**Kick-off: wafer boat transfer robot for vertical furnaces**

Chip plants load their vertical furnaces with quartz boats full of wafers. They run the furnaces themselves and pay for every repair. They need a robot on the furnace's lift that takes a boat from one station, turns and sets it down at the next. We'll build 150 a year.

**The boat.** 10 kg full, on a round base of 296 mm, centre of mass up to 450 mm above it. It's handled below 60 °C. Each station holds it on a stand 215 mm across, which the carrier must pass on a straight path without changing its heading. A boat may stand 2.5 mm off centre; once picked up, it must stay within 0.6 mm.

**Motion.** Stations lie up to 390 mm from the turn axis. Turn 90° each way at 30°/s. Reach out in 2.5 s or less. No stop, emergency stops included, may tip the boat. The robot must notice a carrier that points the wrong way before it moves another boat.

**Room.** Height 350 mm at most, without the boat. Drawn in, robot and boat turn within a radius of 410 mm. The lift allows 16 kg. The carrier's tip may sag 1 mm under load.

**Interfaces.** Four M8 screws at x = -126 and 74, y = 25 and 72 mm from the turn axis, and two 6 mm dowels at y = 48.5, at the same x. The furnace supplies 24 V and 5 V and houses motor drivers and controller. The lift does all vertical movement and clears the stations before the robot turns.

**Surroundings.** Clean room, ISO class 5, wiped with alcohol. Anything shed may land on wafers.

**Repair.** The plant's fitter renews any wearing part with hand tools within four hours.

**Cost.** 8,000 euros to make, bought parts included.

**Our shop.** We machine metal and fold sheet. There's no money for moulds or casting patterns, and the only tooth-cutting hobs are our module gear hobs.

---

I lay the robot out as it's built on the bench: upside down, boat side on the table. "Up" means that here. In the furnace the fork is uppermost.

## What the boat asks of the arm

- At full reach the boat alone tilts the base with 10 × 9.81 × 0.435 = 43 N·m. With the arm I estimate 53 N·m.
- No axis lifts, so the motors only accelerate masses and overcome friction. Stiffness against tilting matters more than torque.
- A stop must not tip a boat whose centre of mass is 450 mm up.

## Decisions

**1. Two folding links, not a slide.** A linear slide would give the straight path directly. But its rail lies open along the whole stroke, close to the wafers, and needs bellows. Rotary joints can be closed with short ring gaps. I take two links of equal length.

**2. Links of 115 mm.** The boat's centre sits 219 mm ahead of the wrist. The wrist must therefore travel 390 - 219 = 171 mm. With 70° of shoulder swing, links of 171 / (2 sin 70°) = 91 mm would just reach, but the drive plate (radius 61 mm) and the elbow bearing's boss (34.5 mm) need centres over 95 mm apart. At 115 mm the station is reached at 48°, and full travel is 230 × sin 70° = 216 mm. It's the same to the rear, so the empty fork can back out from under a boat before the lift moves. Folded, the boat's edge turns at 219 + 148 = 367 mm.

**3. Two motors, not four.** Motors at elbow and wrist would add two reducers, moving cables and mass far out. The 8,000 euro aim decides against them. Toothed belts couple the joints instead:
- 94 to 47 teeth turns the elbow twice as far as the shoulder, in reverse.
- 26 to 52 teeth turns the wrist back by half of that.

The wrist then runs on a straight line and the fork keeps its heading.

**4. Drives against need.**

| Axis | The boat needs | Available |
|---|---|---|
| Turn | (10 × 0.219² + ½ × 10 × 0.148²) × 1.05 rad/s² = 0.6 N·m | 10 N·m: 3.5 N·m geared motor, 3:1 belt |
| Shoulder | 10 kg × 0.39 m/s² × 0.23 m = 0.9 N·m | 5.4 N·m rated, 14 peak: stepper, 50:1 strain-wave set |
| Elbow | 3.9 N × 0.115 m = 0.4 N·m | belt loaded to 14 / 0.02244 = 624 N at the drives' peak |
| Wrist, turning folded | 0.6 N·m | belt loaded to 14 / 0.02483 = 564 N at peak |

The margin is there for arm inertia, seals and belt friction, which are still to be measured. Both arm belts are 16 mm wide and of the high-strength grade. I take their teeth to bear about 775 N, to be confirmed with the supplier. The arm turns only when folded, which keeps the wrist belt at the lower figure.

**5. Bearings that take tilt in little height.** At the elbow the boat tilts the joint with about 32 N·m. Two ball bearings squeezed into 10 mm of height would sit about 5 mm apart and carry 6.4 kN each. One crossed roller bearing, 30 × 55 × 10, takes the moment alone. The belt's pull, 620 N at 16.5 mm, adds 10 N·m; the total has yet to be checked against the catalogue rating. Elbow and wrist share bearing, shaft and clamp ring. The turn axis has a 60 × 90 × 13 of the same type. The shoulder has room inside the hub for a preloaded angular contact pair, centres 44 mm apart: 53 / 0.044 = 1.2 kN each.

**6. Saving height.** The reach motor's reducer sits inside the turn pulley. The wrist bearing hangs in a collar that dips 5 mm into the fork. From boat guides to encoder the stack is 313 mm.

**7. The elbow post.** A fixed post carries the 26-tooth pulley inside the second link. Two belt spans at 310 N pull it with 620 N, so a bearing in that link's roof supports it 13 mm from the belt's middle. The post turns in slots to set the fork's heading.

**8. A fork round the stand.** The opening is 244 mm, and 240 mm between the tip pieces, so a 215 mm stand has 12.5 mm a side. Three levelled PTFE pads carry the base. Its centre lies 68 mm inside the nearest tipping line. With 0.5 s ramps the boat sees at most 0.39 m/s², which shifts its load line by 450 × 0.39 / 9.81 = 18 mm.

**9. Leading the boat in.** Four PEEK cones catch a base 3 mm aside. Seated, it has 0.2 mm of play at each cone. Along the reach, where it wedges between two cones, that becomes 0.2 / sin 24.5° = 0.48 mm. Plastic seats are possible because the boat arrives cool.

**10. Knowing where the fork points.** A Hall sensor on the fork faces a magnet in the first link's lid when the arm is folded. One jumped tooth of the wrist belt moves it 52 mm × 6.9° = 6 mm. The controller then halts.

**11. Overrun.** Limit sensors trip 2° past the range. Braking takes 7.5° on the turn and 11.25° on the shoulder. The urethane stops at 11° and 15° aren't touched in a controlled stop.

**12. The flexing cord.** The fork's sensors need four cores through three joints. A 1.4 mm cord is coiled in wrist and elbow and laid as a spiral round the hub, so it bends and isn't twisted. A small plug at each end lets it be renewed with the first link in place. The reach motor and the hub's sensors are wired over a hanging loop, whose slack lets the hub turn.

## Making 150 a year

- **Housing, pedestal, links, lids, fork, tip pieces:** 6061, milled. Castings would need patterns and still need machined seats. Bearing seats are cut in one set-up with the dowel holes or faces that locate them.
- **Pulleys, idler rollers, drive plate, motor ring, turn clamp ring:** 6061, turned. A module 0.9 gear hob, stepped round, cuts the AT3 grooves, and the lathe tops the teeth. No belt hob is bought.
- **Hub, shafts, post, spacers, locknut, idler eccentrics, levelling screws, joint clamp rings:** 303, turned, with ground seats on hub and shafts.
- **Covers, panel, sensor plate, flags, bracket:** 304 sheet, laser-cut and folded where needed. The fork's cover is flat 5052.
- **Bought:** motors, reducer, bearings, belts, seals, sensors, pads, cones, plugs and cable chain.

Aluminium is anodised, except for the reach motor's painted cap, and stainless is passivated. Bearings are sealed, and the reducer's grease room has two shaft seals and an O-ring.

## Assembly and service

1. Press the turn's stop pins into the housing. Put in hub and turn bearing; add clamp ring and turn pulley.
2. Fit the shoulder shaft with its bearings, then reducer and reach motor.
3. Fit the turn motor on its pedestal, loop on the belt and slide the pedestal to tension it.
4. Fit sensors, stop sleeves, sensor plate and side covers.
5. Hang the first link. Fit its pulleys, belt, idler and drive plate, close the lid and insert the elbow shaft. Slide in the bottom panel.
6. Hang the second link. Fit the post's pulley, then wrist pulley, belt and idler. Close the lid and insert the wrist shaft.
7. Bolt on the levelled fork, plug in the cord and close its cover.
8. Tie the harness, connect the chain and set heading and home positions.

Two plugged holes in each lid give access to the idler's eccentric and to the belt's free span, so tension is checked and set with the link shut.

## Check against the brief

- **Payload and tipping:** 18 mm of load shift against 68; met by calculation if the furnace's controller ramps emergency stops too. A sudden loss of power is to be tested.
- **Reach:** met, 435 mm against 390. **Stroke time:** met, 70 / 45 + 0.5 = 2.1 s.
- **Turn:** met, 90° each way at 30°/s.
- **Stand:** met, 240 mm at the narrowest place against 215.
- **Catching and holding the boat:** 3 mm against 2.5 and 0.48 mm against 0.6 by geometry, for an exact base. Holding isn't shown: a base 0.1 mm undersize, or a 0.3 mm chamfer on its edge, already uses up the difference. The buyer must give both sizes, and the cones' places and the height of their feet must be set to suit. Sliding home on the cones is to be tested on quartz.
- **Height and turning radius:** met, 313 mm against 350 and 367 mm against 410.
- **Mass:** estimated at 11.2 kg against 16; to be weighed. With a boat it's 21.2 kg, so we must ask the buyer whether the 16 kg is for the robot alone.
- **Mounting and supply:** met; the M8 and dowel pattern is in the housing, and drivers stay in the furnace.
- **Sag:** to be tested. The tines bend less than 0.05 mm; bearing tilt and the bending of the 9 mm drive plate decide, and must be added up first.
- **Wrong heading:** not met with the arm out, see the weakness below. Folded, to be tested at the sensor's real switching distance.
- **Clean room class:** to be tested. **Alcohol:** anodised aluminium, stainless, PTFE and PEEK withstand it; paint, rubber plugs and labels need a wiping test.
- **Four-hour repair:** to be tested. The elbow belt is the slowest of the belts: fork, second link, first lid and drive plate come off. The turn bearing needs the whole arm off.
- **Cost:** not costed; part prices and shop hours must be totalled before release. Two motors, shared joint parts and no moulds or patterns serve it.

One weakness I can't accept: there's no slip clutch. A sideways blow on a tine at full reach can make the wrist belt jump. The heading sensor finds that only when the arm is next folded. By then a tine may have struck a station's stand: one tooth swings the fork 219 mm × sin 6.9° = 26 mm aside at the boat's centre, the stand has only 12.5 mm a side, and the boat could fall. The robot can't be released to carry boats until the wrist has an angle sensor, which the model that follows lacks, and this has been shown to halt both robot and lift at a jumped tooth with the arm out. Its place in the wrist and its wiring have still to be worked out: the cord's four cores and the sensor plug's 22 poles are all taken.

design.py (build123d, millimetres) builds the pieces and their assembly, and ends with product, the parts list, where each made piece names the folder of its shop programs. Its other words: bodies: what moves as one, the first standing still; joins: how the copies of a body hold; joints: a tree, each at 0 in the pose drawn; couples: gears, screws, belts and cables; cables: drawn only; order: each copy with the way it comes from, and how far; show: about six seconds of the product at work; stands: false if it is held, hung or bolted down; mounted: what a wall, door or bench holds; part_of: the larger machine; carries: the load of its use; yearly: how many are made in a year; spec: the ratings, loads, sizes and flows of such a product; turn: leaves its place by turning; drives: what moves each axis; tools: tool points with their payload; unit: two parts of one bought reducer or screw. Part 1 of 4:

FILE: design.py
"""Boat transfer arm of a vertical wafer furnace: a turn axis and a straight-line reach on two belt-coupled links.

It stands as on the bench, upside down: fork on the floor, motors uppermost.
"""
from math import acos, asin, atan, atan2, ceil, cos, degrees, hypot, pi, radians, sin, tan
from typing import NamedTuple

from build123d import *


def polar(radius, angle):
    return radius * cos(radians(angle)), radius * sin(radians(angle))


def circle_of(pcd, angles, x=0):
    return [(x + polar(pcd / 2, a)[0], polar(pcd / 2, a)[1]) for a in angles]


def both_sides(points):
    return [(x, side * y) for x, y in points for side in (1, -1)]


def corners_of(square):
    return both_sides([(square / 2, square / 2), (-square / 2, square / 2)])


def swung(points, angle, centre=(0, 0)):
    c, s = polar(1, angle)
    return [(centre[0] + x * c - y * s, centre[1] + x * s + y * c) for x, y in points]


# ---------------------------------------------------------------- shop standards
FIT, CLOSE_FIT = 0.04, 0.01  # a pilot is this much under its bore; those that centre the reducer or the post's bearing are ground or fine-turned to the close fit
LEAD = 0.5  # lead-in of bores and pilots
GLUE, PINCH = 0.03, 0.03  # play in a glued seat; a pressed dowel's hole is this much under
NIP = 0.1  # where two pieces only just clear
CLAMP_GAP = 0.5  # left open under whatever clamps a bearing; a ring that is 0.1 narrow, in a seat that is 0.05 too deep, still leaves 0.35
PITCH = {2: 0.4, 3: 0.5, 4: 0.7, 5: 0.8, 6: 0.75, 8: 1.25, 12: 1, 25: 1}  # ISO metric; M6, M12 and M25 are fine threads
CLEAR = {2: 2.4, 3: 3.4, 4: 4.5, 5: 5.5}
CAP_HEAD = {2: 3.8, 3: 5.5, 4: 7, 5: 8.5}  # ISO 4762
CAP_KEY = {2: 1.5, 3: 2.5, 4: 3, 5: 4}
LOW_KEY = {3: 2, 4: 2.5, 5: 3}  # ISO 7380 and ISO 10642
SINK = 2.24  # ISO 10642 head, in diameters
SIX, SIX_BETWEEN = range(0, 360, 60), range(30, 360, 60)
THIN, SHEET, PLATE = 0.91, 1.21, 3.04  # stock gauges
THIN_BEND, SHEET_BEND = 1, 1.5
UP, DOWN = (0, 0, 1), (0, 0, -1)

# ---------------------------------------------------------------- the stack, from the floor up
LINK = 115  # between the pivots of either link
GAP, LID_T = 2, 6
TIP_T, PAD_PROUD = 7, 1
GUIDE_PROUD = 5  # the boat's guides stand this far past its pads
PAD_Z, TIP_Z = GUIDE_PROUD, GUIDE_PROUD + PAD_PROUD
FORK_Z, FORK_T = TIP_Z + TIP_T, 22
LINK2_Z, LINK2_H = FORK_Z + FORK_T + GAP + LID_T, 27
LINK1_Z, LINK1_H = LINK2_Z + LINK2_H + GAP + LID_T, 34
LINK1_TOP = LINK1_Z + LINK1_H
COVER_Z, COVER_H = LINK1_TOP + 2 * GAP, 41
HOUSING_Z, HOUSING_H, DECK_H = COVER_Z + COVER_H, 40, 25
HOUSING_TOP = HOUSING_Z + HOUSING_H
TURN_RANGE, REACH_RANGE = 90, 70  # each way
TURN_SPEED, REACH_SPEED, RAMP = 30, 45, 0.5  # degrees a second; the seconds that every start and stop takes
LIMIT_AT, STOP_SPARE = 2, 1.5  # a flag cuts its limit sensor this far past the range, and the axis brakes to rest this far short of its stop
TURN_OVERRUN, REACH_OVERRUN = (ceil(LIMIT_AT + speed * RAMP / 2 + STOP_SPARE) for speed in (TURN_SPEED, REACH_SPEED))

# ---------------------------------------------------------------- bearings: bore, outside, width, inner ring's outside
TURN_BEARING = (60, 90, 13, 74.4)  # RB6013 crossed roller
JOINT_BEARING = (30, 55, 10, 41.2)  # RB3010 crossed roller
RACE_VEE = 2.5
SHAFT_BEARING = (25, 42, 9, 31.4)  # 7905 angular contact, a preloaded pair back to back
IDLER_BEARING = (12, 18, 4, 13.8)  # 6701
POST_BEARING = (12, 24, 6, 15.8)  # 6901, beside the post pulley: it hands the wrist belt's pull to the second link

# ---------------------------------------------------------------- belts and pulleys, 3 mm trapezoidal teeth
BELT_PITCH, BELT_W, BELT_BACK = 3, 10, 0.8
# Both arm belts are of the high-strength grade, whose teeth bear 775 N, and are tensioned to 310 N a span. With both drives at their peak the elbow belt
# carries 624 N; the wrist belt carries 564 N, as the turn is locked out unless the arm is folded
ARM_BELT_W = 16
CORD_OFF = 0.2  # AT3
GROOVE_DEEP, GROOVE_W = 1, 2.05  # AT3 groove, and its width at half depth: the belt's teeth, 1.1 high, seat on its floor between flanks of 25 degrees
HOB_MODULE, HOB_ANGLE = 0.9, 20  # this hob, stepped round to that width, cuts the flanks within 0.05; the teeth are then topped on the lathe
TURN_TEETH = 84
MOTOR_TEETH, REFERENCE_TEETH, ELBOW_TEETH, POST_TEETH, WRIST_TEETH = 28, 94, 47, 26, 52
PULLEY_W, POST_PULLEY_W, WRIST_PULLEY_W = ARM_BELT_W + 2, ARM_BELT_W + 1, ARM_BELT_W + 2.5
PULLEY_DROP, POST_PULLEY_DROP = 0.5, 1  # from the first link's roof to its pulleys, and from the second's to the post pulley
BELT_DROP = 1.5  # from a link's roof to its belt
REFERENCE_CUP_D, REFERENCE_WEB = 78, 7  # the reference pulley is hollowed from below
MARK_D, MARK_DEEP = 1.5, 0.5  # timing mark: it points to the rear when the belt is laid on the folded arm
IDLER1_AT, IDLER2_AT = (70, 28.2), (75, 16.2)  # take up belts of 450 and 351, which go on with 4.1 and 2.7 of slack before them
METER1_Y = -26  # the first lid's hole for the tension meter
ROLLER_D, ROLLER_RIM_D, ROLLER_RIM_T, ROLLER_LIP_D, TRACK_PLAY = 21, 23.5, 0.8, 16.4, 0.3
ECCENTRIC, ECCENTRIC_L, ECCENTRIC_HEAD_D, ECCENTRIC_HEAD_T, ECCENTRIC_FLATS = 2.5, 11.5, 14.5, 3, 8  # its swing takes up 2.5 of belt
IDLER_ROOM_D, ACCESS_D, ACCESS_SEAT, ACCESS_BEAD = 30.5, 20, (23.2, 1.2), 0.5  # through each lid, a box spanner reaches the eccentric and a tension meter the free span
PRY_W, PRY_L, PRY_DEEP = 4, 5, 2  # a notch takes a blade under each plug's rim
KEY_W, KEY_PROUD, KEYWAY_DEPTH = 3, 1.2, 1.4  # DIN 6885 for the turn motor's shaft
POST_KEY_W, POST_KEY_PROUD, POST_KEYWAY_DEPTH, POST_KEY_L = 4, 1.5, 1.8, 12  # DIN 6885 for the elbow post


def tip_r(teeth):
    return BELT_PITCH * teeth / 2 / pi - CORD_OFF


def hob_shift(teeth):
    return (tip_r(teeth) - GROOVE_DEEP) / HOB_MODULE - teeth / 2 + 1.25


def half_groove(teeth, r):
    """Half the angle that a groove takes at this radius, in radians."""
    base_r, middle = HOB_MODULE * teeth / 2 * cos(radians(HOB_ANGLE)), tip_r(teeth) - GROOVE_DEEP / 2
    here, there = (tan(acos(base_r / v)) - acos(base_r / v) for v in (r, middle))
    return GROOVE_W / 2 / middle + here - there


def hob_step(teeth):
    """How far the hob is stepped round to widen the grooves."""
    pitch_r = HOB_MODULE * teeth / 2
    return 2 * pitch_r * half_groove(teeth, pitch_r) - HOB_MODULE * (pi / 2 - 2 * hob_shift(teeth) * tan(radians(HOB_ANGLE)))


# ---------------------------------------------------------------- housing
HOUSING_LEFT, HOUSING_STEP_X, HOUSING_RIGHT = -141, -95, 92
HOUSING_FRONT, HOUSING_STEP_Y, STEP_R = -80, -36, 25
HOUSING_BACK = 90
DECK_RIGHT, DECK_LEFT, DECK_CORNER_R, DECK_LEDGE = -44, -112, 8, 4
BELT_ROOM_RIGHT, BELT_ROOM_FRONT, BELT_ROOM_BACK, BELT_ROOM_R = 62, -60, 84, 10
RELIEF_X, RELIEF_STEP_X, RELIEF_DEEP, RELIEF_R = -52, 32, 6, 5
RELIEF_H = (7, 11)
TURN_SEAT_Z, TURN_LIP_D = 4, 82
CLAMP_D, CLAMP_T, CLAMP_PCD = 112, 8, 101  # its screws are drawn crosswise to 2 N m, which dips its rim by 0.1
LIGHT_POCKETS = ([(-116, -6), (-78, -6), (-78, 18), (-60, 18), (-18, 60), (-18, 82), (-116, 82)], [(34, -68), (84, -68), (84, -42), (44, -42), (34, -52)])
LIGHT_POCKET_H, LIGHT_POCKET_R = 21, 7
HOST_X, HOST_Y = (-126, 74), (25, 72)  # four M8 and two dowels for the lift carriage
TRUNK_Y, TRUNK_Z = -67, HOUSING_TOP + 7.5  # the harness along the housing's top
TIE_X, TIE_FOOT = (-33, 31), 9
EARTH_AT = (54, -52)  # masked from the anodising

# ---------------------------------------------------------------- turn motor and pedestal
MOTOR_ANGLE, MOTOR_DISTANCE = 30, 87.4  # takes up a belt of 351
MOTOR_AT = polar(-MOTOR_DISTANCE, MOTOR_ANGLE)
PEDESTAL_L, PEDESTAL_W, PEDESTAL_H, PEDESTAL_CHAMFER = 44, 62, 29, 12
PEDESTAL_ROOF, PEDESTAL_ROOM_R = 8, 17
PEDESTAL_FEET, PEDESTAL_TRAVEL, PEDESTAL_GRIP, SLOT_W, SLOT_HEAD_W = (4.5, 25.5), 1.5, 12, CLEAR[4], 8.6
TURN_FRAME, TURN_HOLES, TURN_FLANGE_T, TURN_NECK_D, TURN_NECK_H = 42, 34, 6, 38, 18
TURN_STACK = (37.5, 47, 58.5, 68, 80)  # gearhead, adapter, front cap, stator, rear cap
ENCODER_D, ENCODER_H, ENCODER_NOSE = 31, 22, 17
ENCODER_LEAD_Z, MOTOR_LEAD_Z, OUTLET_T = 88, 74, 2
TURN_PILOT_D, TURN_SHAFT_D, TURN_SHAFT_L = 26, 10, 25
PEDESTAL_Z = HOUSING_Z + DECK_H
TURN_MOTOR_Z = PEDESTAL_Z + PEDESTAL_H
MOTOR_PULLEY_Z, MOTOR_PULLEY_W, MOTOR_HUB_D, MOTOR_PULLEY_H, GRUB_Z = PEDESTAL_Z + 3, BELT_W + 1, 20, 18, 15
FLANGE_D, FLANGE_T, PRESS = 30, 1.2, 0.05

# ---------------------------------------------------------------- hub, reducer and reach motor
HUB_ANGLE = -12  # motor and bracket against the fork's heading
HUB_Z = LINK1_TOP - 5
TURN_BEARING_Z = HOUSING_Z + TURN_SEAT_Z
TURN_PULLEY_Z = TURN_BEARING_Z + TURN_BEARING[2]
SPIGOT_H = 2
HUB_H = TURN_PULLEY_Z - CLAMP_GAP - HUB_Z
HUB_NOSE_D, HUB_COLLAR_D, HUB_COLLAR_Z, HUB_COLLAR_T, HUB_SHOULDER_D, HUB_LIP_D = 59.6, 78, 29, 12, 68, 38
HUB_PCD, HUB_SCREWS, CABLE_R, CABLE_BORE = 50, range(-30, 270, 60), 25.5, 6.2
HUB_WINDOW, HUB_WINDOW_W, HUB_WINDOW_R = (10, 28), 12, 3.5  # where the reach sensors' cables leave the hub
CORD_WINDOW_W, CORD_WINDOW_H, GROMMET_WALL, GROMMET_T = 10, 4.8, 0.6, 2.3  # where the fork's cord enters it
CORD_SLIT, GROMMET_SLIT = 3.4, 0.2  # the cord is laid in sideways between the two windows, with its plug on
TURN_NECK_L, TURN_PULLEY_H, TURN_PILOT_H = 9, 41, 5
# The reducer's grease room is shut by a seal on each shaft, an O-ring on the motor ring, and liquid gasket under five screw heads
SPLINE_SEAT_Z, SPLINE_ROOM_D, CUP_CLEAR = 19, 58, 0.4
MOTOR_RING_D, MOTOR_RING_T, MOTOR_RING_FLANGE = 60, 6.5, 1.5
SHAFT_SEAL, MOTOR_SEAL, SEAL_LIP = (24, 32, 4), (8, 15, 3), 0.15  # bore, outside, width; how far a lip is spread
O_RING, O_RING_GROOVE, O_RING_Z = (55, 1.5), (55.6, 2), 1.2  # squeezed by a fifth
RISER_R, CABLE_POCKET_W, CABLE_POCKET_H = 33.7, 7, 15  # the cables cross under the grease room and rise outside it
SPLINE_D, SPLINE_T, SPLINE_PILOT_D, SPLINE_PCD = 50, 6, 38, 44  # size 14 strain-wave set
CUP_D, CUP_H, CUP_BOSS_D, CUP_BOSS_T, CUP_BORE, CUP_PCD = 35.6, 23.5, 23, 2.4, 11, 17
SPLINE_Z = TURN_PULLEY_Z + SPLINE_SEAT_Z
CUP_Z = SPLINE_Z + SPLINE_T - CUP_H
REACH_MOTOR_Z = TURN_PULLEY_Z + TURN_PULLEY_H
REACH_FRAME, REACH_MOTOR_H, REACH_FLANGE_T, DAMPER_CAP_D, DAMPER_CAP_H = 60, 46, 5, 52, 23
DAMPER_D, DAMPER_H, DAMPER_GAP, DAMPER_CAP_BORE, DAMPER_CAP_TOP, DAMPER_CAP_PCD = 37, 18, 1, 40, 3, 45.5  # the cap stands still, and keeps the harness off the damper
REACH_OUTLET = (6.5, 14)  # the motor's leads leave its front, behind the bracket
REACH_HOLES, REACH_PILOT_D, REACH_SHAFT_D, REACH_SHAFT_L, REACH_FLAT = 50, 36, 8, 21, 3.5  # 60 mm stepper face
GENERATOR_GRUB_Z, GENERATOR_END_T, REACH_FLAT_L, DAMPER_GRUB_Z = 11, 3, 13, 6
SPACER_L, OUTER_SPACER_BORE, LOCKNUT_D, LOCKNUT_T, LOCKNUT_FLATS = 35, 37, 33, 6, 30  # both spacers are ground to one length, which keeps the pair's preload
STUB_D, STUB_PCD, STUB_PILOT_D, PILOT_H, RING_STEP, SHAFT_STEP_D = 33, 23, 10, 3, 0.5, 30
LOWER_BEARING_Z = HUB_Z + SPIGOT_H
UPPER_BEARING_Z = LOWER_BEARING_Z + SHAFT_BEARING[2] + SPACER_L
HUB_BORE_H = UPPER_BEARING_Z + SHAFT_BEARING[2] - HUB_Z
LOCKNUT_Z, LOCKNUT_GRUB_Z = HUB_Z + HUB_BORE_H, 3.2

# ---------------------------------------------------------------- slotted bracket
BRACKET_Y, BRACKET_LEFT, BRACKET_KNEE, BRACKET_FACET, BRACKET_BACK = -37.5, -14, 21.5, 10, 12
BRACKET_H, BRACKET_SIDE_H, BRACKET_FOOT, BRACKET_FOOT_RIGHT = 29, 43, 12, 16
BRACKET_SCREWS, BRACKET_SCREW_Z = (-8, 8), -7
BRACKET_ROWS, BRACKET_SLOTS, BRACKET_SLOT_L, BRACKET_SLOT_W, BRACKET_SIDE_SLOT = (8, 21), (-7, 13.5), 9.5, 5.5, (-8, 16)

# ---------------------------------------------------------------- sensors, flags and stops under the cover
SENSOR_W, SENSOR_T, SENSOR_H, SENSOR_SLOT, SENSOR_FOOT_T = 13.4, 6, 12, 6, 2.5
SENSOR_HOLES = [(-4, 6.8), (4, 6.8)]
TURN_SENSOR_R, TURN_STOP_R, REACH_SENSOR_R, DOG_R, REACH_STOP_R = 65, 80, 48, 58, 63
STOP_D, STOP_L, STOP_CORE_D = 14, 10, 10  # urethane sleeves on steel cores
TURN_STOP_L, TURN_STOP_IN, REACH_STOP_L, DOG_D, DOG_L, DOG_IN = 40, 13, 10, 8, 28, 10
SENSOR_PLATE_D, ARM_W, ARM_R, EAR_W, SENSOR_PLATE_PCD = 112, 18, 85, 12, 69
SENSOR_PLATE_Z = HUB_Z + HUB_COLLAR_Z - PLATE
FLAG_W, FLAG_H, FLAG_FOOT_W, FLAG_FOOT_L = 12, 14.5, 16, 11.5  # the vane keeps a limit sensor cut all the way to the stop
FLAG_HOLES = both_sides([(7.5, 4)])
TURN_SENSORS = [90 + side * (TURN_RANGE + LIMIT_AT + degrees(atan(FLAG_W / 2 / TURN_SENSOR_R))) for side in (-1, 0, 1)]
REACH_SENSORS = [-90 + side * (REACH_RANGE + LIMIT_AT + degrees(atan(FLAG_W / 2 / REACH_SENSOR_R))) for side in (1, 0, -1)]
TURN_STOP_ANGLE = TURN_RANGE + TURN_OVERRUN + degrees(asin((ARM_W + STOP_D) / 2 / TURN_STOP_R))
REACH_STOP_ANGLE = REACH_RANGE + REACH_OVERRUN + degrees(acos((DOG_R ** 2 + REACH_STOP_R ** 2 - (DOG_D + STOP_D) ** 2 / 4) / (2 * DOG_R * REACH_STOP_R)))
TURN_STOPS = circle_of(2 * TURN_STOP_R, (90 - TURN_STOP_ANGLE, 90 + TURN_STOP_ANGLE))
REACH_STOPS = circle_of(2 * REACH_STOP_R, (90 - REACH_STOP_ANGLE, 90 + REACH_STOP_ANGLE))
TURN_FEET, REACH_FEET = (1, 1, -1), (-1, 1, 1)  # the side on which each sensor's foot lies


def sensor_holes(radius, angles, feet):
    return [p for a, side in zip(angles, feet) for p in swung([(x, side * y) for x, y in SENSOR_HOLES], a, polar(radius, a))]


# ---------------------------------------------------------------- sheet cover
class Tab(NamedTuple):
    wall: int
    start: float  # along the wall, from its first corner
    end: float
    top: bool
    screws: tuple
    reach: float = 15  # in from the wall's outer face


COVER_INSET, SEAM_GAP, RELIEF_W, RELIEF_PAST = 0.5, 0.3, 1.3, 0.7
COVER_LEFT, COVER_STEP_X, COVER_RIGHT = HOUSING_LEFT + 3 * COVER_INSET, HOUSING_STEP_X + COVER_INSET, HOUSING_RIGHT - COVER_INSET
COVER_FRONT, COVER_STEP_Y, COVER_BACK = HOUSING_FRONT + COVER_INSET, HOUSING_STEP_Y + COVER_INSET, HOUSING_BACK - COVER_INSET
FRONT_COVER = [(COVER_STEP_X, COVER_STEP_Y - SEAM_GAP), (COVER_STEP_X, COVER_FRONT), (COVER_RIGHT, COVER_FRONT), (COVER_RIGHT, COVER_BACK - SHEET - SEAM_GAP)]
REAR_COVER = [(COVER_RIGHT, COVER_BACK), (COVER_LEFT, COVER_BACK), (COVER_LEFT, COVER_STEP_Y), (COVER_STEP_X + SHEET, COVER_STEP_Y)]
TAB_HOLE, CLINCH_D, TAB_CLEAR, DRIVER_D = 9.5, 4.2, 3.6, 6.2  # holes for M3 clinch nuts, M3 screws and their heads
PANEL_HOLE, PANEL_SLOT = 130, 64  # the panel slides out forward past the hub; a long tab of the rear cover closes its slot
FRONT_TABS = [Tab(1, 10, 30, False, (17,)), Tab(1, 68, 120, False, (82, 106)), Tab(1, 157, 178, False, (167,)), Tab(1, 68, 120, True, (73, 115)),
              Tab(2, 100, 140, True, (110, 130)), Tab(2, 142, 160, False, (151,))]
REAR_TABS = [Tab(0, 20, 52, True, (27, 45)), Tab(0, 57, 126, False, (), COVER_BACK - PANEL_HOLE / 2), Tab(0, 134, 180, False, (141, 171)),
             Tab(1, 50, 90, True, (58, 82)), Tab(1, 16, 36, False, (26,)), Tab(2, 23, 35, False, (29,))]
NOTCH_WALL, NOTCH, NOTCH_DEPTH = 1, (164, 177), 25
NOTCH_AT, NOTCH_Z = (COVER_STEP_X + sum(NOTCH) / 2, COVER_FRONT), HOUSING_Z - NOTCH_DEPTH
GUARD_H, GUARD_PEG, NOTCH_TAPE = 5, (3, 7), (5.2, 6.4, 13)  # the turn sensors' wires are taped and tied to a peg in the notch


def wall_frame(path, wall):
    """A wall's first corner and the angle at which it runs; the inside lies to its left."""
    (x0, y0), (x1, y1) = path[wall], path[wall + 1]
    return (x0, y0), degrees(atan2(y1 - y0, x1 - x0))


def tab_holes(path, tabs, top):
    return [p for tab in tabs if tab.top == top for p in swung([(s, TAB_HOLE) for s in tab.screws], *wall_frame(path, tab.wall)[::-1])]


def driver_holes(tab, tabs):
    """Where the screws of a top tab are driven through the bottom tab that lies under it."""
    return [s for other in tabs if other.top and not tab.top and other.wall == tab.wall for s in other.screws if tab.start < s < tab.end]


COVER_SCREWS = tab_holes(FRONT_COVER, FRONT_TABS, True) + tab_holes(REAR_COVER, REAR_TABS, True)
FRONT_NUTS, REAR_NUTS = tab_holes(FRONT_COVER, FRONT_TABS, False), tab_holes(REAR_COVER, REAR_TABS, False)

# ---------------------------------------------------------------- links
LINK1_R, LINK1_NOSE = (67, 46), 10
LINK1_ROOM_R, LINK1_ROOF, HUB_HOLE = (47.5, 32), 5, 61.6
LINK2_R, CAP_X, CAP_GAP = (40, 35), 112, 0.2
LINK2_ROOM_R, LINK2_ROOF = 26.5, 5
ROOF1_Z, ROOF2_Z = LINK1_TOP - LINK1_ROOF, LINK2_Z + LINK2_H - LINK2_ROOF
DRIVE_PLATE_D, DRIVE_PLATE_T, DRIVE_PCD, DRIVE_ANGLES = 122, 9, 110, (65, 111, 157, -157, -111, -65)
SHAFT_Z = LINK1_Z + DRIVE_PLATE_T
LID1_RIM_SCREWS = circle_of(85.4, range(-57, 58, 38), LINK) + both_sides([(LINK, 43.5), (58, 49)])
LID1_PLATE_SCREWS = circle_of(84, (80, 180, -80))
LID2_SCREWS = circle_of(74.6, (112, 180, -112)) + both_sides([(24, 33), (64, 32), (103, 31)])
CAP_SCREWS = circle_of(61.4, (-65, 0, 65), LINK)
LID1_SEAT, LID2_SEAT = (8.5, 4.2), (7, 3.2)  # counterbores of the lids' screws
LID2_DOWELS, LID_DOWEL_D, LID_DOWEL_L = both_sides([(44, 32.5)]), 3, 10
NEST_D, NEST_H = 50.2, 1  # in the second link's roof: holds the wrist pulley while its belt is laid on

# ---------------------------------------------------------------- the cord of the fork's sensors, which never runs free by a belt
CORD_D, COIL_R, COIL_PITCH = 1.4, 4.3, 1.6  # coiled in elbow and wrist, it bends there and is not twisted
TROUGH_D, TROUGH_FLARE, SPIRAL_TURNS = 84, 5, 3  # its spiral on top of the first link gives 100 degrees each way
TROUGH_COVER_D, TROUGH_COVER_W, TROUGH_COVER_BORE, TROUGH_COVER_PCD, TROUGH_EAR_W = 96, 87, 61, 120, 8  # in halves, whose screws lie outside the sensor plate
DUCT_W, DUCT_SQUEEZE, DUCT_H, DUCT_L, DUCT_CHANNEL, DUCT_X = 5, 0.3, 2.5, 72, 1.5, (47, 6)  # pushed flush into a groove of either link, from which it pulls out again
LINK2_GROOVE_L, LID_GROOVE_H, PEG_X, PEG_L = 83, 3, 90, 20  # in the second link it crosses inside the belt's loop, tied to a peg
CORD_PLUG_D, CORD_PLUG_L, CORD_SOCKET_L, CORD_PLUG_NOSE = 4, 8, 11, (3, 4, 1.1)  # a plug at each end passes post and bush; its nose: diameter, length, key flat
FORK_SOCKET_X, HUB_SOCKET_R, HUB_SOCKET_ANGLE = -20, 44, -133  # one socket lies under the fork's cover, the other is tied under the sensor plate
SOCKET_TIE_HOLES = swung([(HUB_SOCKET_R + side * CLEAR[3], CORD_SOCKET_L / 2) for side in (1, -1)], HUB_SOCKET_ANGLE)

# ---------------------------------------------------------------- elbow and wrist, which share bearing, shaft and clamp ring
BOSS_D, JOINT_LIP_D, JOINT_RING_PCD, RING_CLEAR = 69, 48, 61, 0.5
JOINT_RING_T, JOINT_RING_SKIRT, JOINT_RING_SEAT = 3, 2, (6, 1.8)  # the ring caps the bearing; its screws lie flush and are drawn crosswise to 0.6 N m
COLLAR_D, COLLAR_LIP_T, WRIST_RECESS_D, WRIST_PILOT_H = 67, 3.5, 69, 1.5  # the wrist bearing lies in a collar of the second lid, which dips into the fork
JOINT_FLANGE_D, JOINT_FLANGE_H, JOINT_SHOULDER_D, JOINT_BORE = 47, 6, 37, 16
JOINT_PCD, JOINT_PULLEY_PCD, JOINT_NECK_D, JOINT_SCREW_SEAT, DOWEL_D, DOWEL_L = 37, 24, 33.6, (6, 5), 4, 10
BUSH_BORE, BUSH_L = 12, 38
JOINT_TOP, JOINT_SEAT_H = JOINT_FLANGE_H + JOINT_BEARING[2], JOINT_BEARING[2] - JOINT_RING_SKIRT - CLAMP_GAP
ELBOW_Z, WRIST_Z = LINK2_Z + LINK2_H, LINK2_Z + CLAMP_GAP - JOINT_TOP
WRIST_SUNK = FORK_Z + FORK_T - WRIST_Z
ELBOW_SEAT_Z, WRIST_SEAT_Z = ELBOW_Z + JOINT_FLANGE_H - LINK1_Z, WRIST_Z + JOINT_FLANGE_H - LINK2_Z
ELBOW_BOSS_H, COLLAR_Z, WRIST_RING_ROOM_D = ELBOW_SEAT_Z + JOINT_SEAT_H, WRIST_SEAT_Z - COLLAR_LIP_T, BOSS_D + 2 * NIP
ELBOW_RING_ROOM, WRIST_RING_ROOM = (z + JOINT_BEARING[2] + JOINT_RING_T + RING_CLEAR for z in (ELBOW_SEAT_Z, WRIST_SEAT_Z))
ELBOW_PULLEY_H = ROOF1_Z - PULLEY_DROP - (ELBOW_Z + JOINT_TOP)
WRIST_PULLEY_H = ROOF2_Z + NEST_H / 2 - (WRIST_Z + JOINT_TOP)

# ---------------------------------------------------------------- elbow post, which keeps the fork's heading
POST_FLANGE_D, POST_FLANGE_T, POST_BOSS_H, POST_PCD, POST_D, POST_ROOT_R, POST_BORE = 35, 5, 2.5, 27, 15, 3, 5.4
POST_TRIM, TRIM_SEAT = 1.7, (9.4, 3.2)  # the post turns in slots to set the fork's heading, by half a tooth each way; its screws are drawn last, to 1.6 N m
POST_BEARING_IN, POST_BEARING_FLOAT = 1.5, 0.3  # the outer ring floats in the second link's roof, and centres the link in a recess of the joint shaft
POST_NUT_FLATS, POST_NUT_T, POST_RELIEF, NUT_WELL_D = 17, 4, (10.4, 1.6), 22  # at 12 N m the nut clamps pulley and inner ring with 5 kN, which holds 10 N m without the key
COIL_ROOM_D, COIL_ROOM_L, LINER_WALL = 11, 29, 0.2
POST_END_D, POST_Z, POST_BEARING_Z = POST_BEARING[0], ROOF1_Z - POST_BOSS_H, ELBOW_Z + POST_BEARING_IN - POST_BEARING[2]
POST_PULLEY_Z = ROOF2_Z - POST_PULLEY_DROP - POST_PULLEY_W
POST_PULLEY_H, POST_SHOULDER = POST_BEARING_Z - POST_PULLEY_Z, POST_Z - (ELBOW_Z + POST_BEARING_IN)
POST_THREAD_FROM, POST_L = POST_Z - POST_PULLEY_Z - LEAD, POST_Z - POST_PULLEY_Z + POST_NUT_T + LEAD
ELBOW_CUP = (POST_FLANGE_D + 1, POST_BOSS_H + POST_FLANGE_T)  # the elbow pulley's rim stands round the post's flange

# ---------------------------------------------------------------- fork
FORK_HALF, OPENING_R, LOAD_Y, TIP_Y, TIP_CHAMFER = 149, 122, -219, -299, 5
FORK_KNEE_Y, FORK_BACK_Y, FORK_BACK_HALF, FORK_BACK_R = -115, 46, 77, 30
RECESSES, RECESS_DEEP, RECESS_H, RECESS_R = ((33, 61), (133, 168)), 12, 5.5, 3.5
SENSOR_RECESS_X, SENSOR_RECESS_Y, SENSOR_RECESS_H = (-51, -17), -80, 3.5
LOAD_SENSOR, LOAD_SENSOR_AT = (11, 20, 3.4), (-42, -92)
LOAD_SENSOR_HOLES = (-3, 5)
# Folded, the heading sensor faces a magnet in the first lid within 2; a jumped tooth moves it 6 (wrist belt) or 18 (elbow belt), and homing then fails
HEADING_AT, HEADING_FOOT, HEADING_NECK, HEADING_HEAD = (-42, 30), (6, 8), (7.5, 15), (9, 35.5)  # diameter and height of each step
HEADING_STUD_L, HEADING_LEAD_AT, MAGNET = 7, (HEADING_AT[0], HEADING_AT[1] - 5), (3, 2)
FORK_GROOVE_W, FORK_GROOVE_H, FORK_BOLT_SEAT = 8, 4.3, 6
SOCKET_BAY_W, SOCKET_BAY_PLAY = 5, 0.8  # the cover shuts the cord's plug and socket in a bay, whose ends keep them mated
FORK_POCKET_H, FORK_POCKET_R, FORK_POCKET_TIP = 19, 7, [(140, -117), (140, -142), (123, -142), (76, -92)]
FORK_POCKETS = {1: [(38, -76), (38, 37), (71, 37)], -1: [(57, -85), (57, 30), (74, 30)]}  # the spine carries the sensor's groove
FORK_COVER_INSET, FORK_COVER_R, FORK_COVER_Y = 1, OPENING_R + 14, -147
FORK_COVER_SCREWS = [(side * x, y) for side in (1, -1) for x, y in ((144, -141), (121, -65), (88, 9))] + [(-48, 40), (20, 40), (-51.5, -70), (20, -76)]
PAD_WINDOW_D = 20
TIP_X, TIP_L, TIP_BEVEL, TIP_PORT_X, TIP_PORT_W, TIP_PORT_H = (120, 144), 150, (12, 16), 125.5, 3.2, 2.5  # the port ends in the pad's well
TIP_SCREWS, WELL_D = [(side * 135, y) for side in (-1, 1) for y in (-242, -170)], 12.5  # the pads are levelled before the tip pieces go on
PAD_D, PAD_T, PAD_SQUEEZE, PAD_HEAD_D, PAD_HEAD_T, PAD_FLATS = 6, 2.5, 0.1, 9.5, 2.7, 8
BOAT_D, PAD_ANGLE = 296, 28  # the boat's round base stands on three pads under its rim, its centre at least 68 inside each tipping line
GUIDE_D, GUIDE_TIP_D, GUIDE_STEM, GUIDE_PLAY, GUIDE_ANGLE = 8, 2.4, (5, 6), 0.2, 24.5  # four cones lead it in from 3 aside and keep it there
GUIDE_KNEE = (5.9, 2.4)  # on their steep flanks and the PTFE pads the base slides home from any side up to a friction of 0.36, and these cones have 0.2
PADS = [(x, LOAD_Y + y) for x, y in circle_of(BOAT_D - PAD_D, (180 + PAD_ANGLE, -PAD_ANGLE, 90))]
GUIDES = [(x, LOAD_Y + y) for x, y in circle_of(BOAT_D + GUIDE_D + 2 * GUIDE_PLAY, (180 + GUIDE_ANGLE, 180 - GUIDE_ANGLE, -GUIDE_ANGLE, GUIDE_ANGLE))]
PAD_THREAD, PAD_THREAD_L, PAD_SCREW_L, PAD_RELIEF, JAM_NUT_T, JAM_NUT_FLATS = 6, 13, 16, (4.8, 1.3), 3, 10

# ---------------------------------------------------------------- harness and cable chain
LEAD_D, GREY_D, WIRE_D, CORE_D, LOOM_D, THIN_LOOM_D = 4, 2.6, 1.2, 0.8, 10, 7
TIE_W, TIE_T, TIE_HEAD_AT, BUNDLE_D, TAPE_T, SLEEVE_D, BRANCH_D = 4.5, 1.1, 170, 12.6, 0.4, 8.6, 10
POWER_PITCH, SIGNAL_PITCH, PLUG_L = 4.2, 2.5, 19  # no two plugs share both pitch and number of poles, so none fits another's mate
CHAIN_PITCH, CHAIN_W, CHAIN_T, CHAIN_WALL, CHAIN_BRACKET_L = 25, 44, 23, 3, 8.5
CHAIN_TURNS = (0, 0, 12, 24, 24, 24, 24, 24, 24, 18)  # each link against the one before
CHAIN_AT = Pos(156, 104, 122) * Rot(0, 0, 24) * Rot(0, 22, 0) * Rot(-22, 0, 0)


# ================================================================ hole patterns
class Holes(NamedTuple):
    """Holes of one size. kind: drilled, reamed or tapped; depth: of the full size; seat: (d, depth) of a counterbore, (d,) of a countersink."""
    name: str
    kind: str
    d: float
    at: list
    into: tuple
    depth: float
    through: bool = False
    seat: tuple = ()

    @property
    def drill_d(self):
        return {"drilled": self.d, "reamed": round(self.d - 0.2, 1)}.get(self.kind) or round(self.d - PITCH[self.d] + 0.01, 1)

    @property
    def drill_depth(self):
        return self.depth + (0 if self.through else 3 * PITCH[self.d] + 0.5 if self.kind == "tapped" else 1.5 * (self.kind == "reamed"))


def on(z, points):
    return [(x, y, z) for x, y in points]


def flag_holes(radius, angle):
    return swung(FLAG_HOLES, angle, polar(radius, angle))


PEDESTAL_SCREWS = both_sides([PEDESTAL_FEET, (-PEDESTAL_FEET[0], PEDESTAL_FEET[1])])
TIE_SCREWS = [(x + TIE_FOOT, TRUNK_Y + TIE_FOOT * side) for x, side in zip(TIE_X, (-1, 1))]
HUB_CIRCLE, HUB_DOWEL, CABLE_AT, RISER_AT = circle_of(HUB_PCD, HUB_SCREWS), (HUB_PCD / 2, 0), (0, -CABLE_R), (0, -RISER_R)
DAMPER_CAP_SCREWS, TROUGH_SCREWS = circle_of(DAMPER_CAP_PCD, (0, 180)), circle_of(TROUGH_COVER_PCD, (30, -30, 150, -150))
SENSOR_PLATE_SCREWS = circle_of(SENSOR_PLATE_PCD, range(45, 360, 90))
POST_ANGLES = range(45, 360, 90)
POST_SCREWS = circle_of(POST_PCD, POST_ANGLES)
JOINT_BOLTS, JOINT_DOWELS = circle_of(JOINT_PCD, SIX_BETWEEN), circle_of(JOINT_PCD, (0, 180))
JOINT_RING_SCREWS, JOINT_PULLEY_SCREWS = circle_of(JOINT_RING_PCD, SIX), circle_of(JOINT_PULLEY_PCD, SIX)
LOAD_SENSOR_SCREWS = [(LOAD_SENSOR_AT[0], LOAD_SENSOR_AT[1] + y) for y in LOAD_SENSOR_HOLES]
IDLER1_SCREW, IDLER2_SCREW = [(x + ECCENTRIC, y) for x, y in (IDLER1_AT, IDLER2_AT)]
LID1_PLUGS, LID2_PLUGS = [IDLER1_SCREW, (IDLER1_SCREW[0], METER1_Y)], both_sides([IDLER2_SCREW])
M4_SEAT, M5_SEAT = (7.6, 4.5), (9.5, 5.2)
ELBOW = (LINK, 0)

HOUSING_HOLES = [
    Holes("turn clamp ring", "tapped", 5, on(0, circle_of(CLAMP_PCD, SIX_BETWEEN)), UP, 13),
    Holes("turn stops", "reamed", STOP_CORE_D - PINCH, on(0, TURN_STOPS), UP, TURN_STOP_IN),
    Holes("sensors and covers", "tapped", 3, on(0, sensor_holes(TURN_SENSOR_R, TURN_SENSORS, TURN_FEET) + COVER_SCREWS), UP, 8),
    Holes("pedestal", "tapped", 4, on(DECK_H, swung(PEDESTAL_SCREWS, MOTOR_ANGLE, MOTOR_AT)), DOWN, 10),
    Holes("earth lead", "tapped", 4, on(HOUSING_H, [EARTH_AT]), DOWN, 10),
    Holes("harness ties", "tapped", 3, on(HOUSING_H, TIE_SCREWS), DOWN, 7),
    Holes("lift carriage", "tapped", 8, on(HOUSING_H, [(x, y) for x in HOST_X for y in HOST_Y]), DOWN, 16),
    Holes("carriage dowels", "reamed", 6, on(HOUSING_H, [(x, sum(HOST_Y) / 2) for x in HOST_X]), DOWN, 10)]
PEDESTAL_HOLES = [
    Holes("motor, over the belt", "tapped", 4, on(PEDESTAL_H, corners_of(TURN_HOLES)[:2]), DOWN, PEDESTAL_ROOF, True),
    Holes("motor", "tapped", 4, on(PEDESTAL_H, corners_of(TURN_HOLES)[2:]), DOWN, 12)]
MOTOR_PULLEY_HOLES = [Holes("set screw", "tapped", 4, [(MOTOR_HUB_D / 2, 0, GRUB_Z)], (-1, 0, 0), (MOTOR_HUB_D - TURN_SHAFT_D) / 2, True)]
TURN_CLAMP_HOLES = [Holes("housing", "drilled", CLEAR[5], on(0, circle_of(CLAMP_PCD, SIX_BETWEEN)), UP, CLAMP_T, True)]
HUB_HOLES = [
    Holes("reference pulley", "tapped", 4, on(0, HUB_CIRCLE), UP, 8),
    Holes("sensor plate", "tapped", 4, on(HUB_COLLAR_Z, swung(SENSOR_PLATE_SCREWS, -HUB_ANGLE)), UP, 7),
    Holes("reference dowel", "reamed", DOWEL_D - 0.02, on(0, [HUB_DOWEL]), UP, DOWEL_L / 2),
    Holes("turn pulley", "tapped", 4, on(HUB_H, HUB_CIRCLE), DOWN, 12),
    Holes("cable way", "drilled", CABLE_BORE, on(HUB_H, [CABLE_AT]), DOWN, HUB_H, True)]
TURN_PULLEY_HOLES = [
    Holes("hub", "drilled", CLEAR[4], on(SPLINE_SEAT_Z, HUB_CIRCLE), DOWN, SPLINE_SEAT_Z, True, M4_SEAT),
    Holes("cable way", "drilled", CABLE_BORE, on(TURN_PULLEY_H, [RISER_AT]), DOWN, TURN_PULLEY_H - CABLE_POCKET_H + 1),
    Holes("circular spline", "tapped", 3, on(SPLINE_SEAT_Z, circle_of(SPLINE_PCD, SIX)), DOWN, 7.5),
    Holes("reach motor", "tapped", 4, on(TURN_PULLEY_H, corners_of(REACH_HOLES)), DOWN, 9),
    Holes("bracket", "tapped", 3, [(x, BRACKET_Y, TURN_PULLEY_H + BRACKET_SCREW_Z) for x in BRACKET_SCREWS], (0, 1, 0), 6)]
DAMPER_CAP_HOLES = [Holes("motor", "drilled", 3.2, on(DAMPER_CAP_H, DAMPER_CAP_SCREWS), DOWN, DAMPER_CAP_H, True)]
REFERENCE_H, REFERENCE_FLOOR = HUB_Z - (ROOF1_Z - PULLEY_DROP - PULLEY_W), -CLAMP_GAP - REFERENCE_WEB
REFERENCE_HOLES = [
    Holes("hub", "drilled", CLEAR[4], on(REFERENCE_FLOOR, HUB_CIRCLE), UP, REFERENCE_WEB, True),
    Holes("dowel", "reamed", DOWEL_D, on(REFERENCE_FLOOR, [HUB_DOWEL]), UP, REFERENCE_WEB, True),
    Holes("timing mark", "drilled", MARK_D, on(-REFERENCE_H, [polar(tip_r(REFERENCE_TEETH) - 3.5, 90 - HUB_ANGLE)]), UP, MARK_DEEP)]
SHAFT_H = CUP_Z - SHAFT_Z
SHAFT_HOLES = [
    Holes("drive plate", "tapped", 5, on(0, circle_of(STUB_PCD, SIX)), UP, 10),
    Holes("flexspline", "tapped", 4, on(SHAFT_H, circle_of(CUP_PCD, SIX)), DOWN, 9)]
LOCKNUT_HOLES = [Holes("set screw", "tapped", 3, [(LOCKNUT_D / 2, 0, LOCKNUT_GRUB_Z)], (-1, 0, 0), (LOCKNUT_D - SHAFT_BEARING[0]) / 2 + NIP, True)]
SENSOR_PLATE_HOLES = [
    Holes("sensors and flag", "tapped", 3, on(PLATE, sensor_holes(REACH_SENSOR_R, REACH_SENSORS, REACH_FEET) + flag_holes(TURN_SENSOR_R, 90)), DOWN, PLATE, True)]
DRIVE_PLATE_HOLES = [
    Holes("shaft and link", "drilled", CLEAR[5], on(0, circle_of(STUB_PCD, SIX) + circle_of(DRIVE_PCD, DRIVE_ANGLES)), UP, DRIVE_PLATE_T, True, M5_SEAT),
    Holes("shaft's pilot", "reamed", STUB_PILOT_D, on(0, [(0, 0)]), UP, DRIVE_PLATE_T, True),
    Holes("lid", "tapped", 4, on(0, LID1_PLATE_SCREWS), UP, DRIVE_PLATE_T, True)]
LINK1_HOLES = [
    Holes("lid", "tapped", 4, on(0, LID1_RIM_SCREWS), UP, 10),
    Holes("drive plate", "tapped", 5, on(DRIVE_PLATE_T, circle_of(DRIVE_PCD, DRIVE_ANGLES)), UP, 10),
    Holes("idler", "tapped", 4, on(ROOF1_Z - LINK1_Z, [IDLER1_SCREW]), UP, LINK1_ROOF, True),
    Holes("trough cover", "tapped", 3, on(LINK1_H, TROUGH_SCREWS[:2]), DOWN, LINK1_ROOF, True),
    Holes("flag and trough cover", "tapped", 3, on(LINK1_H, flag_holes(REACH_SENSOR_R, -90) + TROUGH_SCREWS[2:]), DOWN, 6.5),
    Holes("stop dog", "reamed", DOG_D - PINCH, on(LINK1_H, [(0, DOG_R)]), DOWN, DOG_IN)]
LINK2_HOLES = [
    Holes("lid and cap", "tapped", 3, on(0, LID2_SCREWS + CAP_SCREWS), UP, 9),
    Holes("lid's dowels", "reamed", LID_DOWEL_D - PINCH, on(0, LID2_DOWELS), UP, LID_DOWEL_L / 2),
    Holes("idler", "tapped", 4, on(ROOF2_Z - LINK2_Z, [IDLER2_SCREW]), UP, LINK2_ROOF, True),
    Holes("cord's peg", "reamed", DOWEL_D - PINCH, on(ROOF2_Z - LINK2_Z, [(PEG_X, 0)]), UP, LINK2_ROOF, True),
    Holes("elbow shaft", "drilled", CLEAR[5], on(ROOF2_Z - LINK2_Z, swung(JOINT_BOLTS, 0, ELBOW)), UP, LINK2_ROOF, True, (SINK * 5,)),
    Holes("elbow dowels", "reamed", DOWEL_D, on(ROOF2_Z - LINK2_Z, swung(JOINT_DOWELS, 0, ELBOW)), UP, LINK2_ROOF, True)]
LID1_HOLES = [
    Holes("link", "drilled", CLEAR[4], on(-LID_T, LID1_RIM_SCREWS + LID1_PLATE_SCREWS), UP, LID_T, True, LID1_SEAT),
    Holes("clamp ring", "tapped", 3, on(ELBOW_BOSS_H, swung(JOINT_RING_SCREWS, 0, ELBOW)), DOWN, 7.5)]
LID2_HOLES = [
    Holes("link", "drilled", CLEAR[3], on(-LID_T, LID2_SCREWS), UP, LID_T, True, LID2_SEAT),
    Holes("clamp ring", "tapped", 3, on(WRIST_SEAT_Z + JOINT_SEAT_H, JOINT_RING_SCREWS), DOWN, 7.5),
    Holes("dowels", "reamed", LID_DOWEL_D, on(0, LID2_DOWELS), DOWN, LID_T, True)]
CAP_HOLES = [Holes("link", "drilled", CLEAR[3], on(-LID_T, CAP_SCREWS), UP, LID_T, True, LID2_SEAT)]
JOINT_SHAFT_H = JOINT_TOP - SPIGOT_H - CLAMP_GAP

JOINT_SHAFT_HOLES = [
    Holes("link or fork", "tapped", 5, on(0, JOINT_BOLTS), UP, JOINT_FLANGE_H, True),
    Holes("dowels", "reamed", DOWEL_D - 0.02, on(0, JOINT_DOWELS), UP, JOINT_FLANGE_H, True),
    Holes("pulley", "drilled", 3.2, on(0, JOINT_PULLEY_SCREWS), UP, JOINT_SHAFT_H, True, JOINT_SCREW_SEAT)]
JOINT_PULLEY_HOLES = [
    Holes("shaft", "tapped", 3, on(-SPIGOT_H, JOINT_PULLEY_SCREWS), UP, 8.5),
    Holes("timing mark", "drilled", MARK_D, on(-SPIGOT_H, [(0, JOINT_PULLEY_PCD / 2)]), UP, MARK_DEEP)]
JOINT_RING_HOLES = [Holes("lid", "drilled", 3.2, on(JOINT_RING_T, JOINT_RING_SCREWS), DOWN, JOINT_RING_T + JOINT_RING_SKIRT, True, JOINT_RING_SEAT)]
POST_HOLES = [Holes("link", "tapped", 4, on(0, POST_SCREWS), DOWN, POST_FLANGE_T, True)]
ECCENTRIC_H = ECCENTRIC_L + RING_STEP + ECCENTRIC_HEAD_T
ECCENTRIC_HOLES = [Holes("screw", "drilled", 4.2, [(ECCENTRIC, 0, -ECCENTRIC_H)], UP, ECCENTRIC_H, True)]
FORK_HOLES = [
    Holes("wrist shaft", "drilled", CLEAR[5], on(0, JOINT_BOLTS), UP, FORK_T - WRIST_SUNK, True, (M5_SEAT[0], FORK_BOLT_SEAT)),
    Holes("heading sensor", "tapped", 4, on(FORK_T, [HEADING_AT]), DOWN, HEADING_STUD_L + 1.5),
    Holes("heading sensor's lead", "drilled", 2.5, on(FORK_T, [HEADING_LEAD_AT]), DOWN, FORK_T - FORK_GROOVE_H, True),
    Holes("tip pieces", "tapped", 4, on(0, TIP_SCREWS), UP, 11),
    Holes("levelling screws", "tapped", PAD_THREAD, on(0, PADS), UP, PAD_THREAD_L),
    Holes("cover", "tapped", 3, on(0, FORK_COVER_SCREWS), UP, 6.5),
    Holes("load sensor", "tapped", 2, on(SENSOR_RECESS_H, LOAD_SENSOR_SCREWS), UP, 6),
    Holes("wrist dowels", "reamed", DOWEL_D, on(FORK_T - WRIST_SUNK, JOINT_DOWELS), DOWN, DOWEL_L / 2)]


def tip_holes(side):
    def own(z, points):
        return [(x, y - TIP_Y, z) for x, y in points if x * side > NIP]

    return [Holes("fork", "drilled", CLEAR[4], own(0, TIP_SCREWS), UP, TIP_T, True, (SINK * 4,)),
            Holes("boat guides", "reamed", GUIDE_STEM[0], own(0, GUIDES), UP, TIP_T, True)]


# ================================================================ features that many pieces use
BASE = (Align.CENTER, Align.CENTER, Align.MIN)


def drill(patterns):
    """Cuts hole patterns in the part that is being built."""
    for h in patterns:
        r, tip = h.drill_d / 2, h.drill_d / 2 / tan(radians(59))
        mouth = {0: lambda: [(h.d / 2, 0)],
                 1: lambda: [(h.seat[0] / 2, 0), (h.d / 2, (h.seat[0] - h.d) / 2)],
                 2: lambda: [(h.seat[0] / 2, 0), (h.seat[0] / 2, h.seat[1]), (h.d / 2, h.seat[1])]}[len(h.seat)]()
        floor = [(0, h.depth)] if h.through else [(r, h.depth), (r, h.drill_depth), (0, h.drill_depth + tip)]
        with BuildPart(mode=Mode.PRIVATE) as hole:
            revolve(section([(0, 0), *mouth, (h.d / 2, h.depth), *floor]), Axis.Z)
        with Locations(*(Plane(p, z_dir=h.into) for p in h.at)):
            add(hole.part, mode=Mode.SUBTRACT)


def chamfered(points):
    """Corners (r, z), or (r, z, chamfer), as a plain list of points."""
    plain = []
    for before, p, after in zip(points[-1:] + points[:-1], points, points[1:] + points[:1]):
        for other in (before, after) if len(p) > 2 else (None,):
            share = p[2] / hypot(other[0] - p[0], other[1] - p[1]) if other else 0
            plain.append((p[0] + share * (other[0] - p[0]), p[1] + share * (other[1] - p[1])) if other else p)
    return [p for p, q in zip(plain, plain[1:] + plain[:1]) if hypot(p[0] - q[0], p[1] - q[1]) > 1e-6]


def section(points):
    """Half a section through a round piece."""
    with BuildSketch(Plane.XZ, mode=Mode.PRIVATE) as half:
        Polygon(*chamfered(points), align=None)
    return half.sketch


def outline(points):
    """A plan through corners (x, y), or (x, y, radius)."""
    if sum(p[0] * q[1] - p[1] * q[0] for p, q in zip(points, points[1:] + points[:1])) < 0:
        points = points[::-1]
    with BuildSketch(mode=Mode.PRIVATE) as plan:
        Polygon(*(p[:2] for p in points), align=None)
        for x, y, radius in (p for p in points if len(p) > 2):
            fillet(plan.vertices().sort_by_distance((x, y, 0))[0], radius)
    return plan.sketch


def raise_from(z, plan, height, mode=Mode.ADD):
    extrude(Pos(0, 0, z) * plan, height, dir=UP, mode=mode)


def pocket(z, plan, height):
    raise_from(z, plan, height, Mode.SUBTRACT)


def bore(at, d, mouth, floor, lead=LEAD):
    """A round seat with a lead-in at its mouth."""
    way = 1 if floor > mouth else -1
    with BuildPart(mode=Mode.PRIVATE) as seat:
        revolve(section([(0, mouth), (d / 2 + lead, mouth), (d / 2, mouth + way * lead), (d / 2, floor), (0, floor)]), Axis.Z)
    with Locations(at):
        add(seat.part, mode=Mode.SUBTRACT)


def slot(start, end, width):
    with BuildSketch(mode=Mode.PRIVATE) as plan:
        SlotCenterPoint(((start[0] + end[0]) / 2, (start[1] + end[1]) / 2), end, width)
    return plan.sketch


def beside_flats(d, across, count=2):
    """What spanner flats take from a round."""
    with BuildSketch(mode=Mode.PRIVATE) as plan:
        with PolarLocations(across / 2, count, 90):
            Rectangle(d / 2, d, align=(Align.MIN, Align.CENTER))
    return plan.sketch


def wrap(wheels):
    """The plan inside a band round wheels (x, y, r), anticlockwise; a wheel of negative radius presses on its back."""
    runs = []
    for (x0, y0, r0), (x1, y1, r1) in zip(wheels, wheels[1:] + wheels[:1]):
        side = degrees(atan2(y1 - y0, x1 - x0) - acos((r0 - r1) / hypot(x1 - x0, y1 - y0)))
        runs.append((Vector(x0, y0) + polar(r0, side), Vector(x1, y1) + polar(r1, side)))
    with BuildSketch(mode=Mode.PRIVATE) as plan:
        with BuildLine():
            for (start, end), (following, _) in zip(runs, runs[1:] + runs[:1]):
                Line(start, end)
                TangentArc(end, following, tangent=end - start)
        make_face()
    return plan.sketch


def link_plan(near_r, far_r):
    return wrap([(0, 0, near_r), (LINK, 0, far_r)])


def tooth_grooves(teeth):
    """The hobbed grooves of a pulley."""
    def edge(r, side):
        return polar(r, side * degrees(half_groove(teeth, r)))

    radii = (tip_r(teeth) - GROOVE_DEEP, tip_r(teeth) - GROOVE_DEEP / 2, tip_r(teeth) + NIP / 2)
    with BuildSketch(mode=Mode.PRIVATE) as groove:
        with BuildLine():
            left, right = (ThreePointArc(*(edge(r, side) for r in radii)) for side in (1, -1))
            ThreePointArc(left @ 0, (radii[0], 0), right @ 0)
            Polyline(left @ 1, (tip_r(teeth) + 1, 0), right @ 1)
        make_face()
    with BuildSketch(mode=Mode.PRIVATE) as grooves:
        with PolarLocations(0, teeth):
            add(groove.sketch)
    return grooves.sketch


def keyway(bore_d, width, depth):
    return outline([(0, -width / 2), (bore_d / 2 + depth, -width / 2), (bore_d / 2 + depth, width / 2), (0, width / 2)])


def ring_section(bore_d, outside_d, height, edge=0.3):
    return [(bore_d / 2, 0, edge), (outside_d / 2, 0, edge), (outside_d / 2, height, edge), (bore_d / 2, height, edge)]


def make_ring(points):
    with BuildPart() as ring:
        revolve(section(points), Axis.Z)
    return ring.part


# ================================================================ housing and turn drive
def housing_plan():
    return outline([(HOUSING_STEP_X, HOUSING_FRONT), (HOUSING_RIGHT, HOUSING_FRONT), (HOUSING_RIGHT, HOUSING_BACK), (HOUSING_LEFT, HOUSING_BACK),
                    (HOUSING_LEFT, HOUSING_STEP_Y), (HOUSING_STEP_X, HOUSING_STEP_Y, STEP_R)])


RUN_OUT = 25  # an open pocket runs this far past the piece


def deck_plan():
    front, left, ledge = HOUSING_FRONT - RUN_OUT, HOUSING_LEFT - RUN_OUT, HOUSING_STEP_Y + DECK_LEDGE
    return outline([(left, front), (DECK_RIGHT, front), (DECK_RIGHT, BELT_ROOM_FRONT, RELIEF_R), (BELT_ROOM_RIGHT, DECK_RIGHT + 4, BELT_ROOM_R), (BELT_ROOM_RIGHT, BELT_ROOM_BACK, BELT_ROOM_R),
                    (DECK_LEFT, BELT_ROOM_BACK, BELT_ROOM_R), (DECK_LEFT, ledge, DECK_CORNER_R), (left, ledge)])


def relief_plan(from_x):
    front, back, right = HOUSING_FRONT - RUN_OUT / 2, HOUSING_FRONT + RELIEF_DEEP, HOUSING_RIGHT + RUN_OUT / 2
    return outline([(from_x, front), (right, front), (right, back), (from_x, back, RELIEF_R)])


def light_pocket_plans():
    return [outline([(*p, LIGHT_POCKET_R) for p in corners]) for corners in LIGHT_POCKETS]


def make_housing():
    with BuildPart() as housing:
        raise_from(0, housing_plan(), HOUSING_H)
        pocket(DECK_H, deck_plan(), HOUSING_H - DECK_H)
        for from_x, height in zip((RELIEF_X, RELIEF_STEP_X), RELIEF_H):
            pocket(0, relief_plan(from_x), height)
        for plan in light_pocket_plans():
            pocket(0, plan, LIGHT_POCKET_H)
        bore((0, 0), TURN_BEARING[1], 0, TURN_SEAT_Z + TURN_BEARING[2])
        bore((0, 0), TURN_LIP_D, DECK_H, 0)
        drill(HOUSING_HOLES)
    return housing.part


def pedestal_plan():
    x, y, c = PEDESTAL_L / 2, PEDESTAL_W / 2, PEDESTAL_CHAMFER
    return outline(chamfered([(-x, -y, c), (x, -y, c), (x, y, c), (-x, y, c)]))


def pedestal_room_plan():
    spread = tip_r(TURN_TEETH) - tip_r(MOTOR_TEETH)
    return wrap([(0, 0, PEDESTAL_ROOM_R), (MOTOR_DISTANCE / 4, 0, PEDESTAL_ROOM_R + spread / 4)])


def pedestal_slots(width):
    x, y = PEDESTAL_FEET[0] + PEDESTAL_TRAVEL, PEDESTAL_FEET[1]
    return [slot((-x, side * y), (x, side * y), width) for side in (1, -1)]


def make_pedestal():
    with BuildPart() as pedestal:
        raise_from(0, pedestal_plan(), PEDESTAL_H)
        pocket(0, pedestal_room_plan(), PEDESTAL_H - PEDESTAL_ROOF)
        bore((0, 0), TURN_PILOT_D, PEDESTAL_H, 0)
        for shank, head in zip(pedestal_slots(SLOT_W), pedestal_slots(SLOT_HEAD_W)):
            pocket(0, shank, PEDESTAL_GRIP)
            pocket(PEDESTAL_GRIP, head, PEDESTAL_H - PEDESTAL_GRIP)
        drill(PEDESTAL_HOLES)
    return pedestal.part
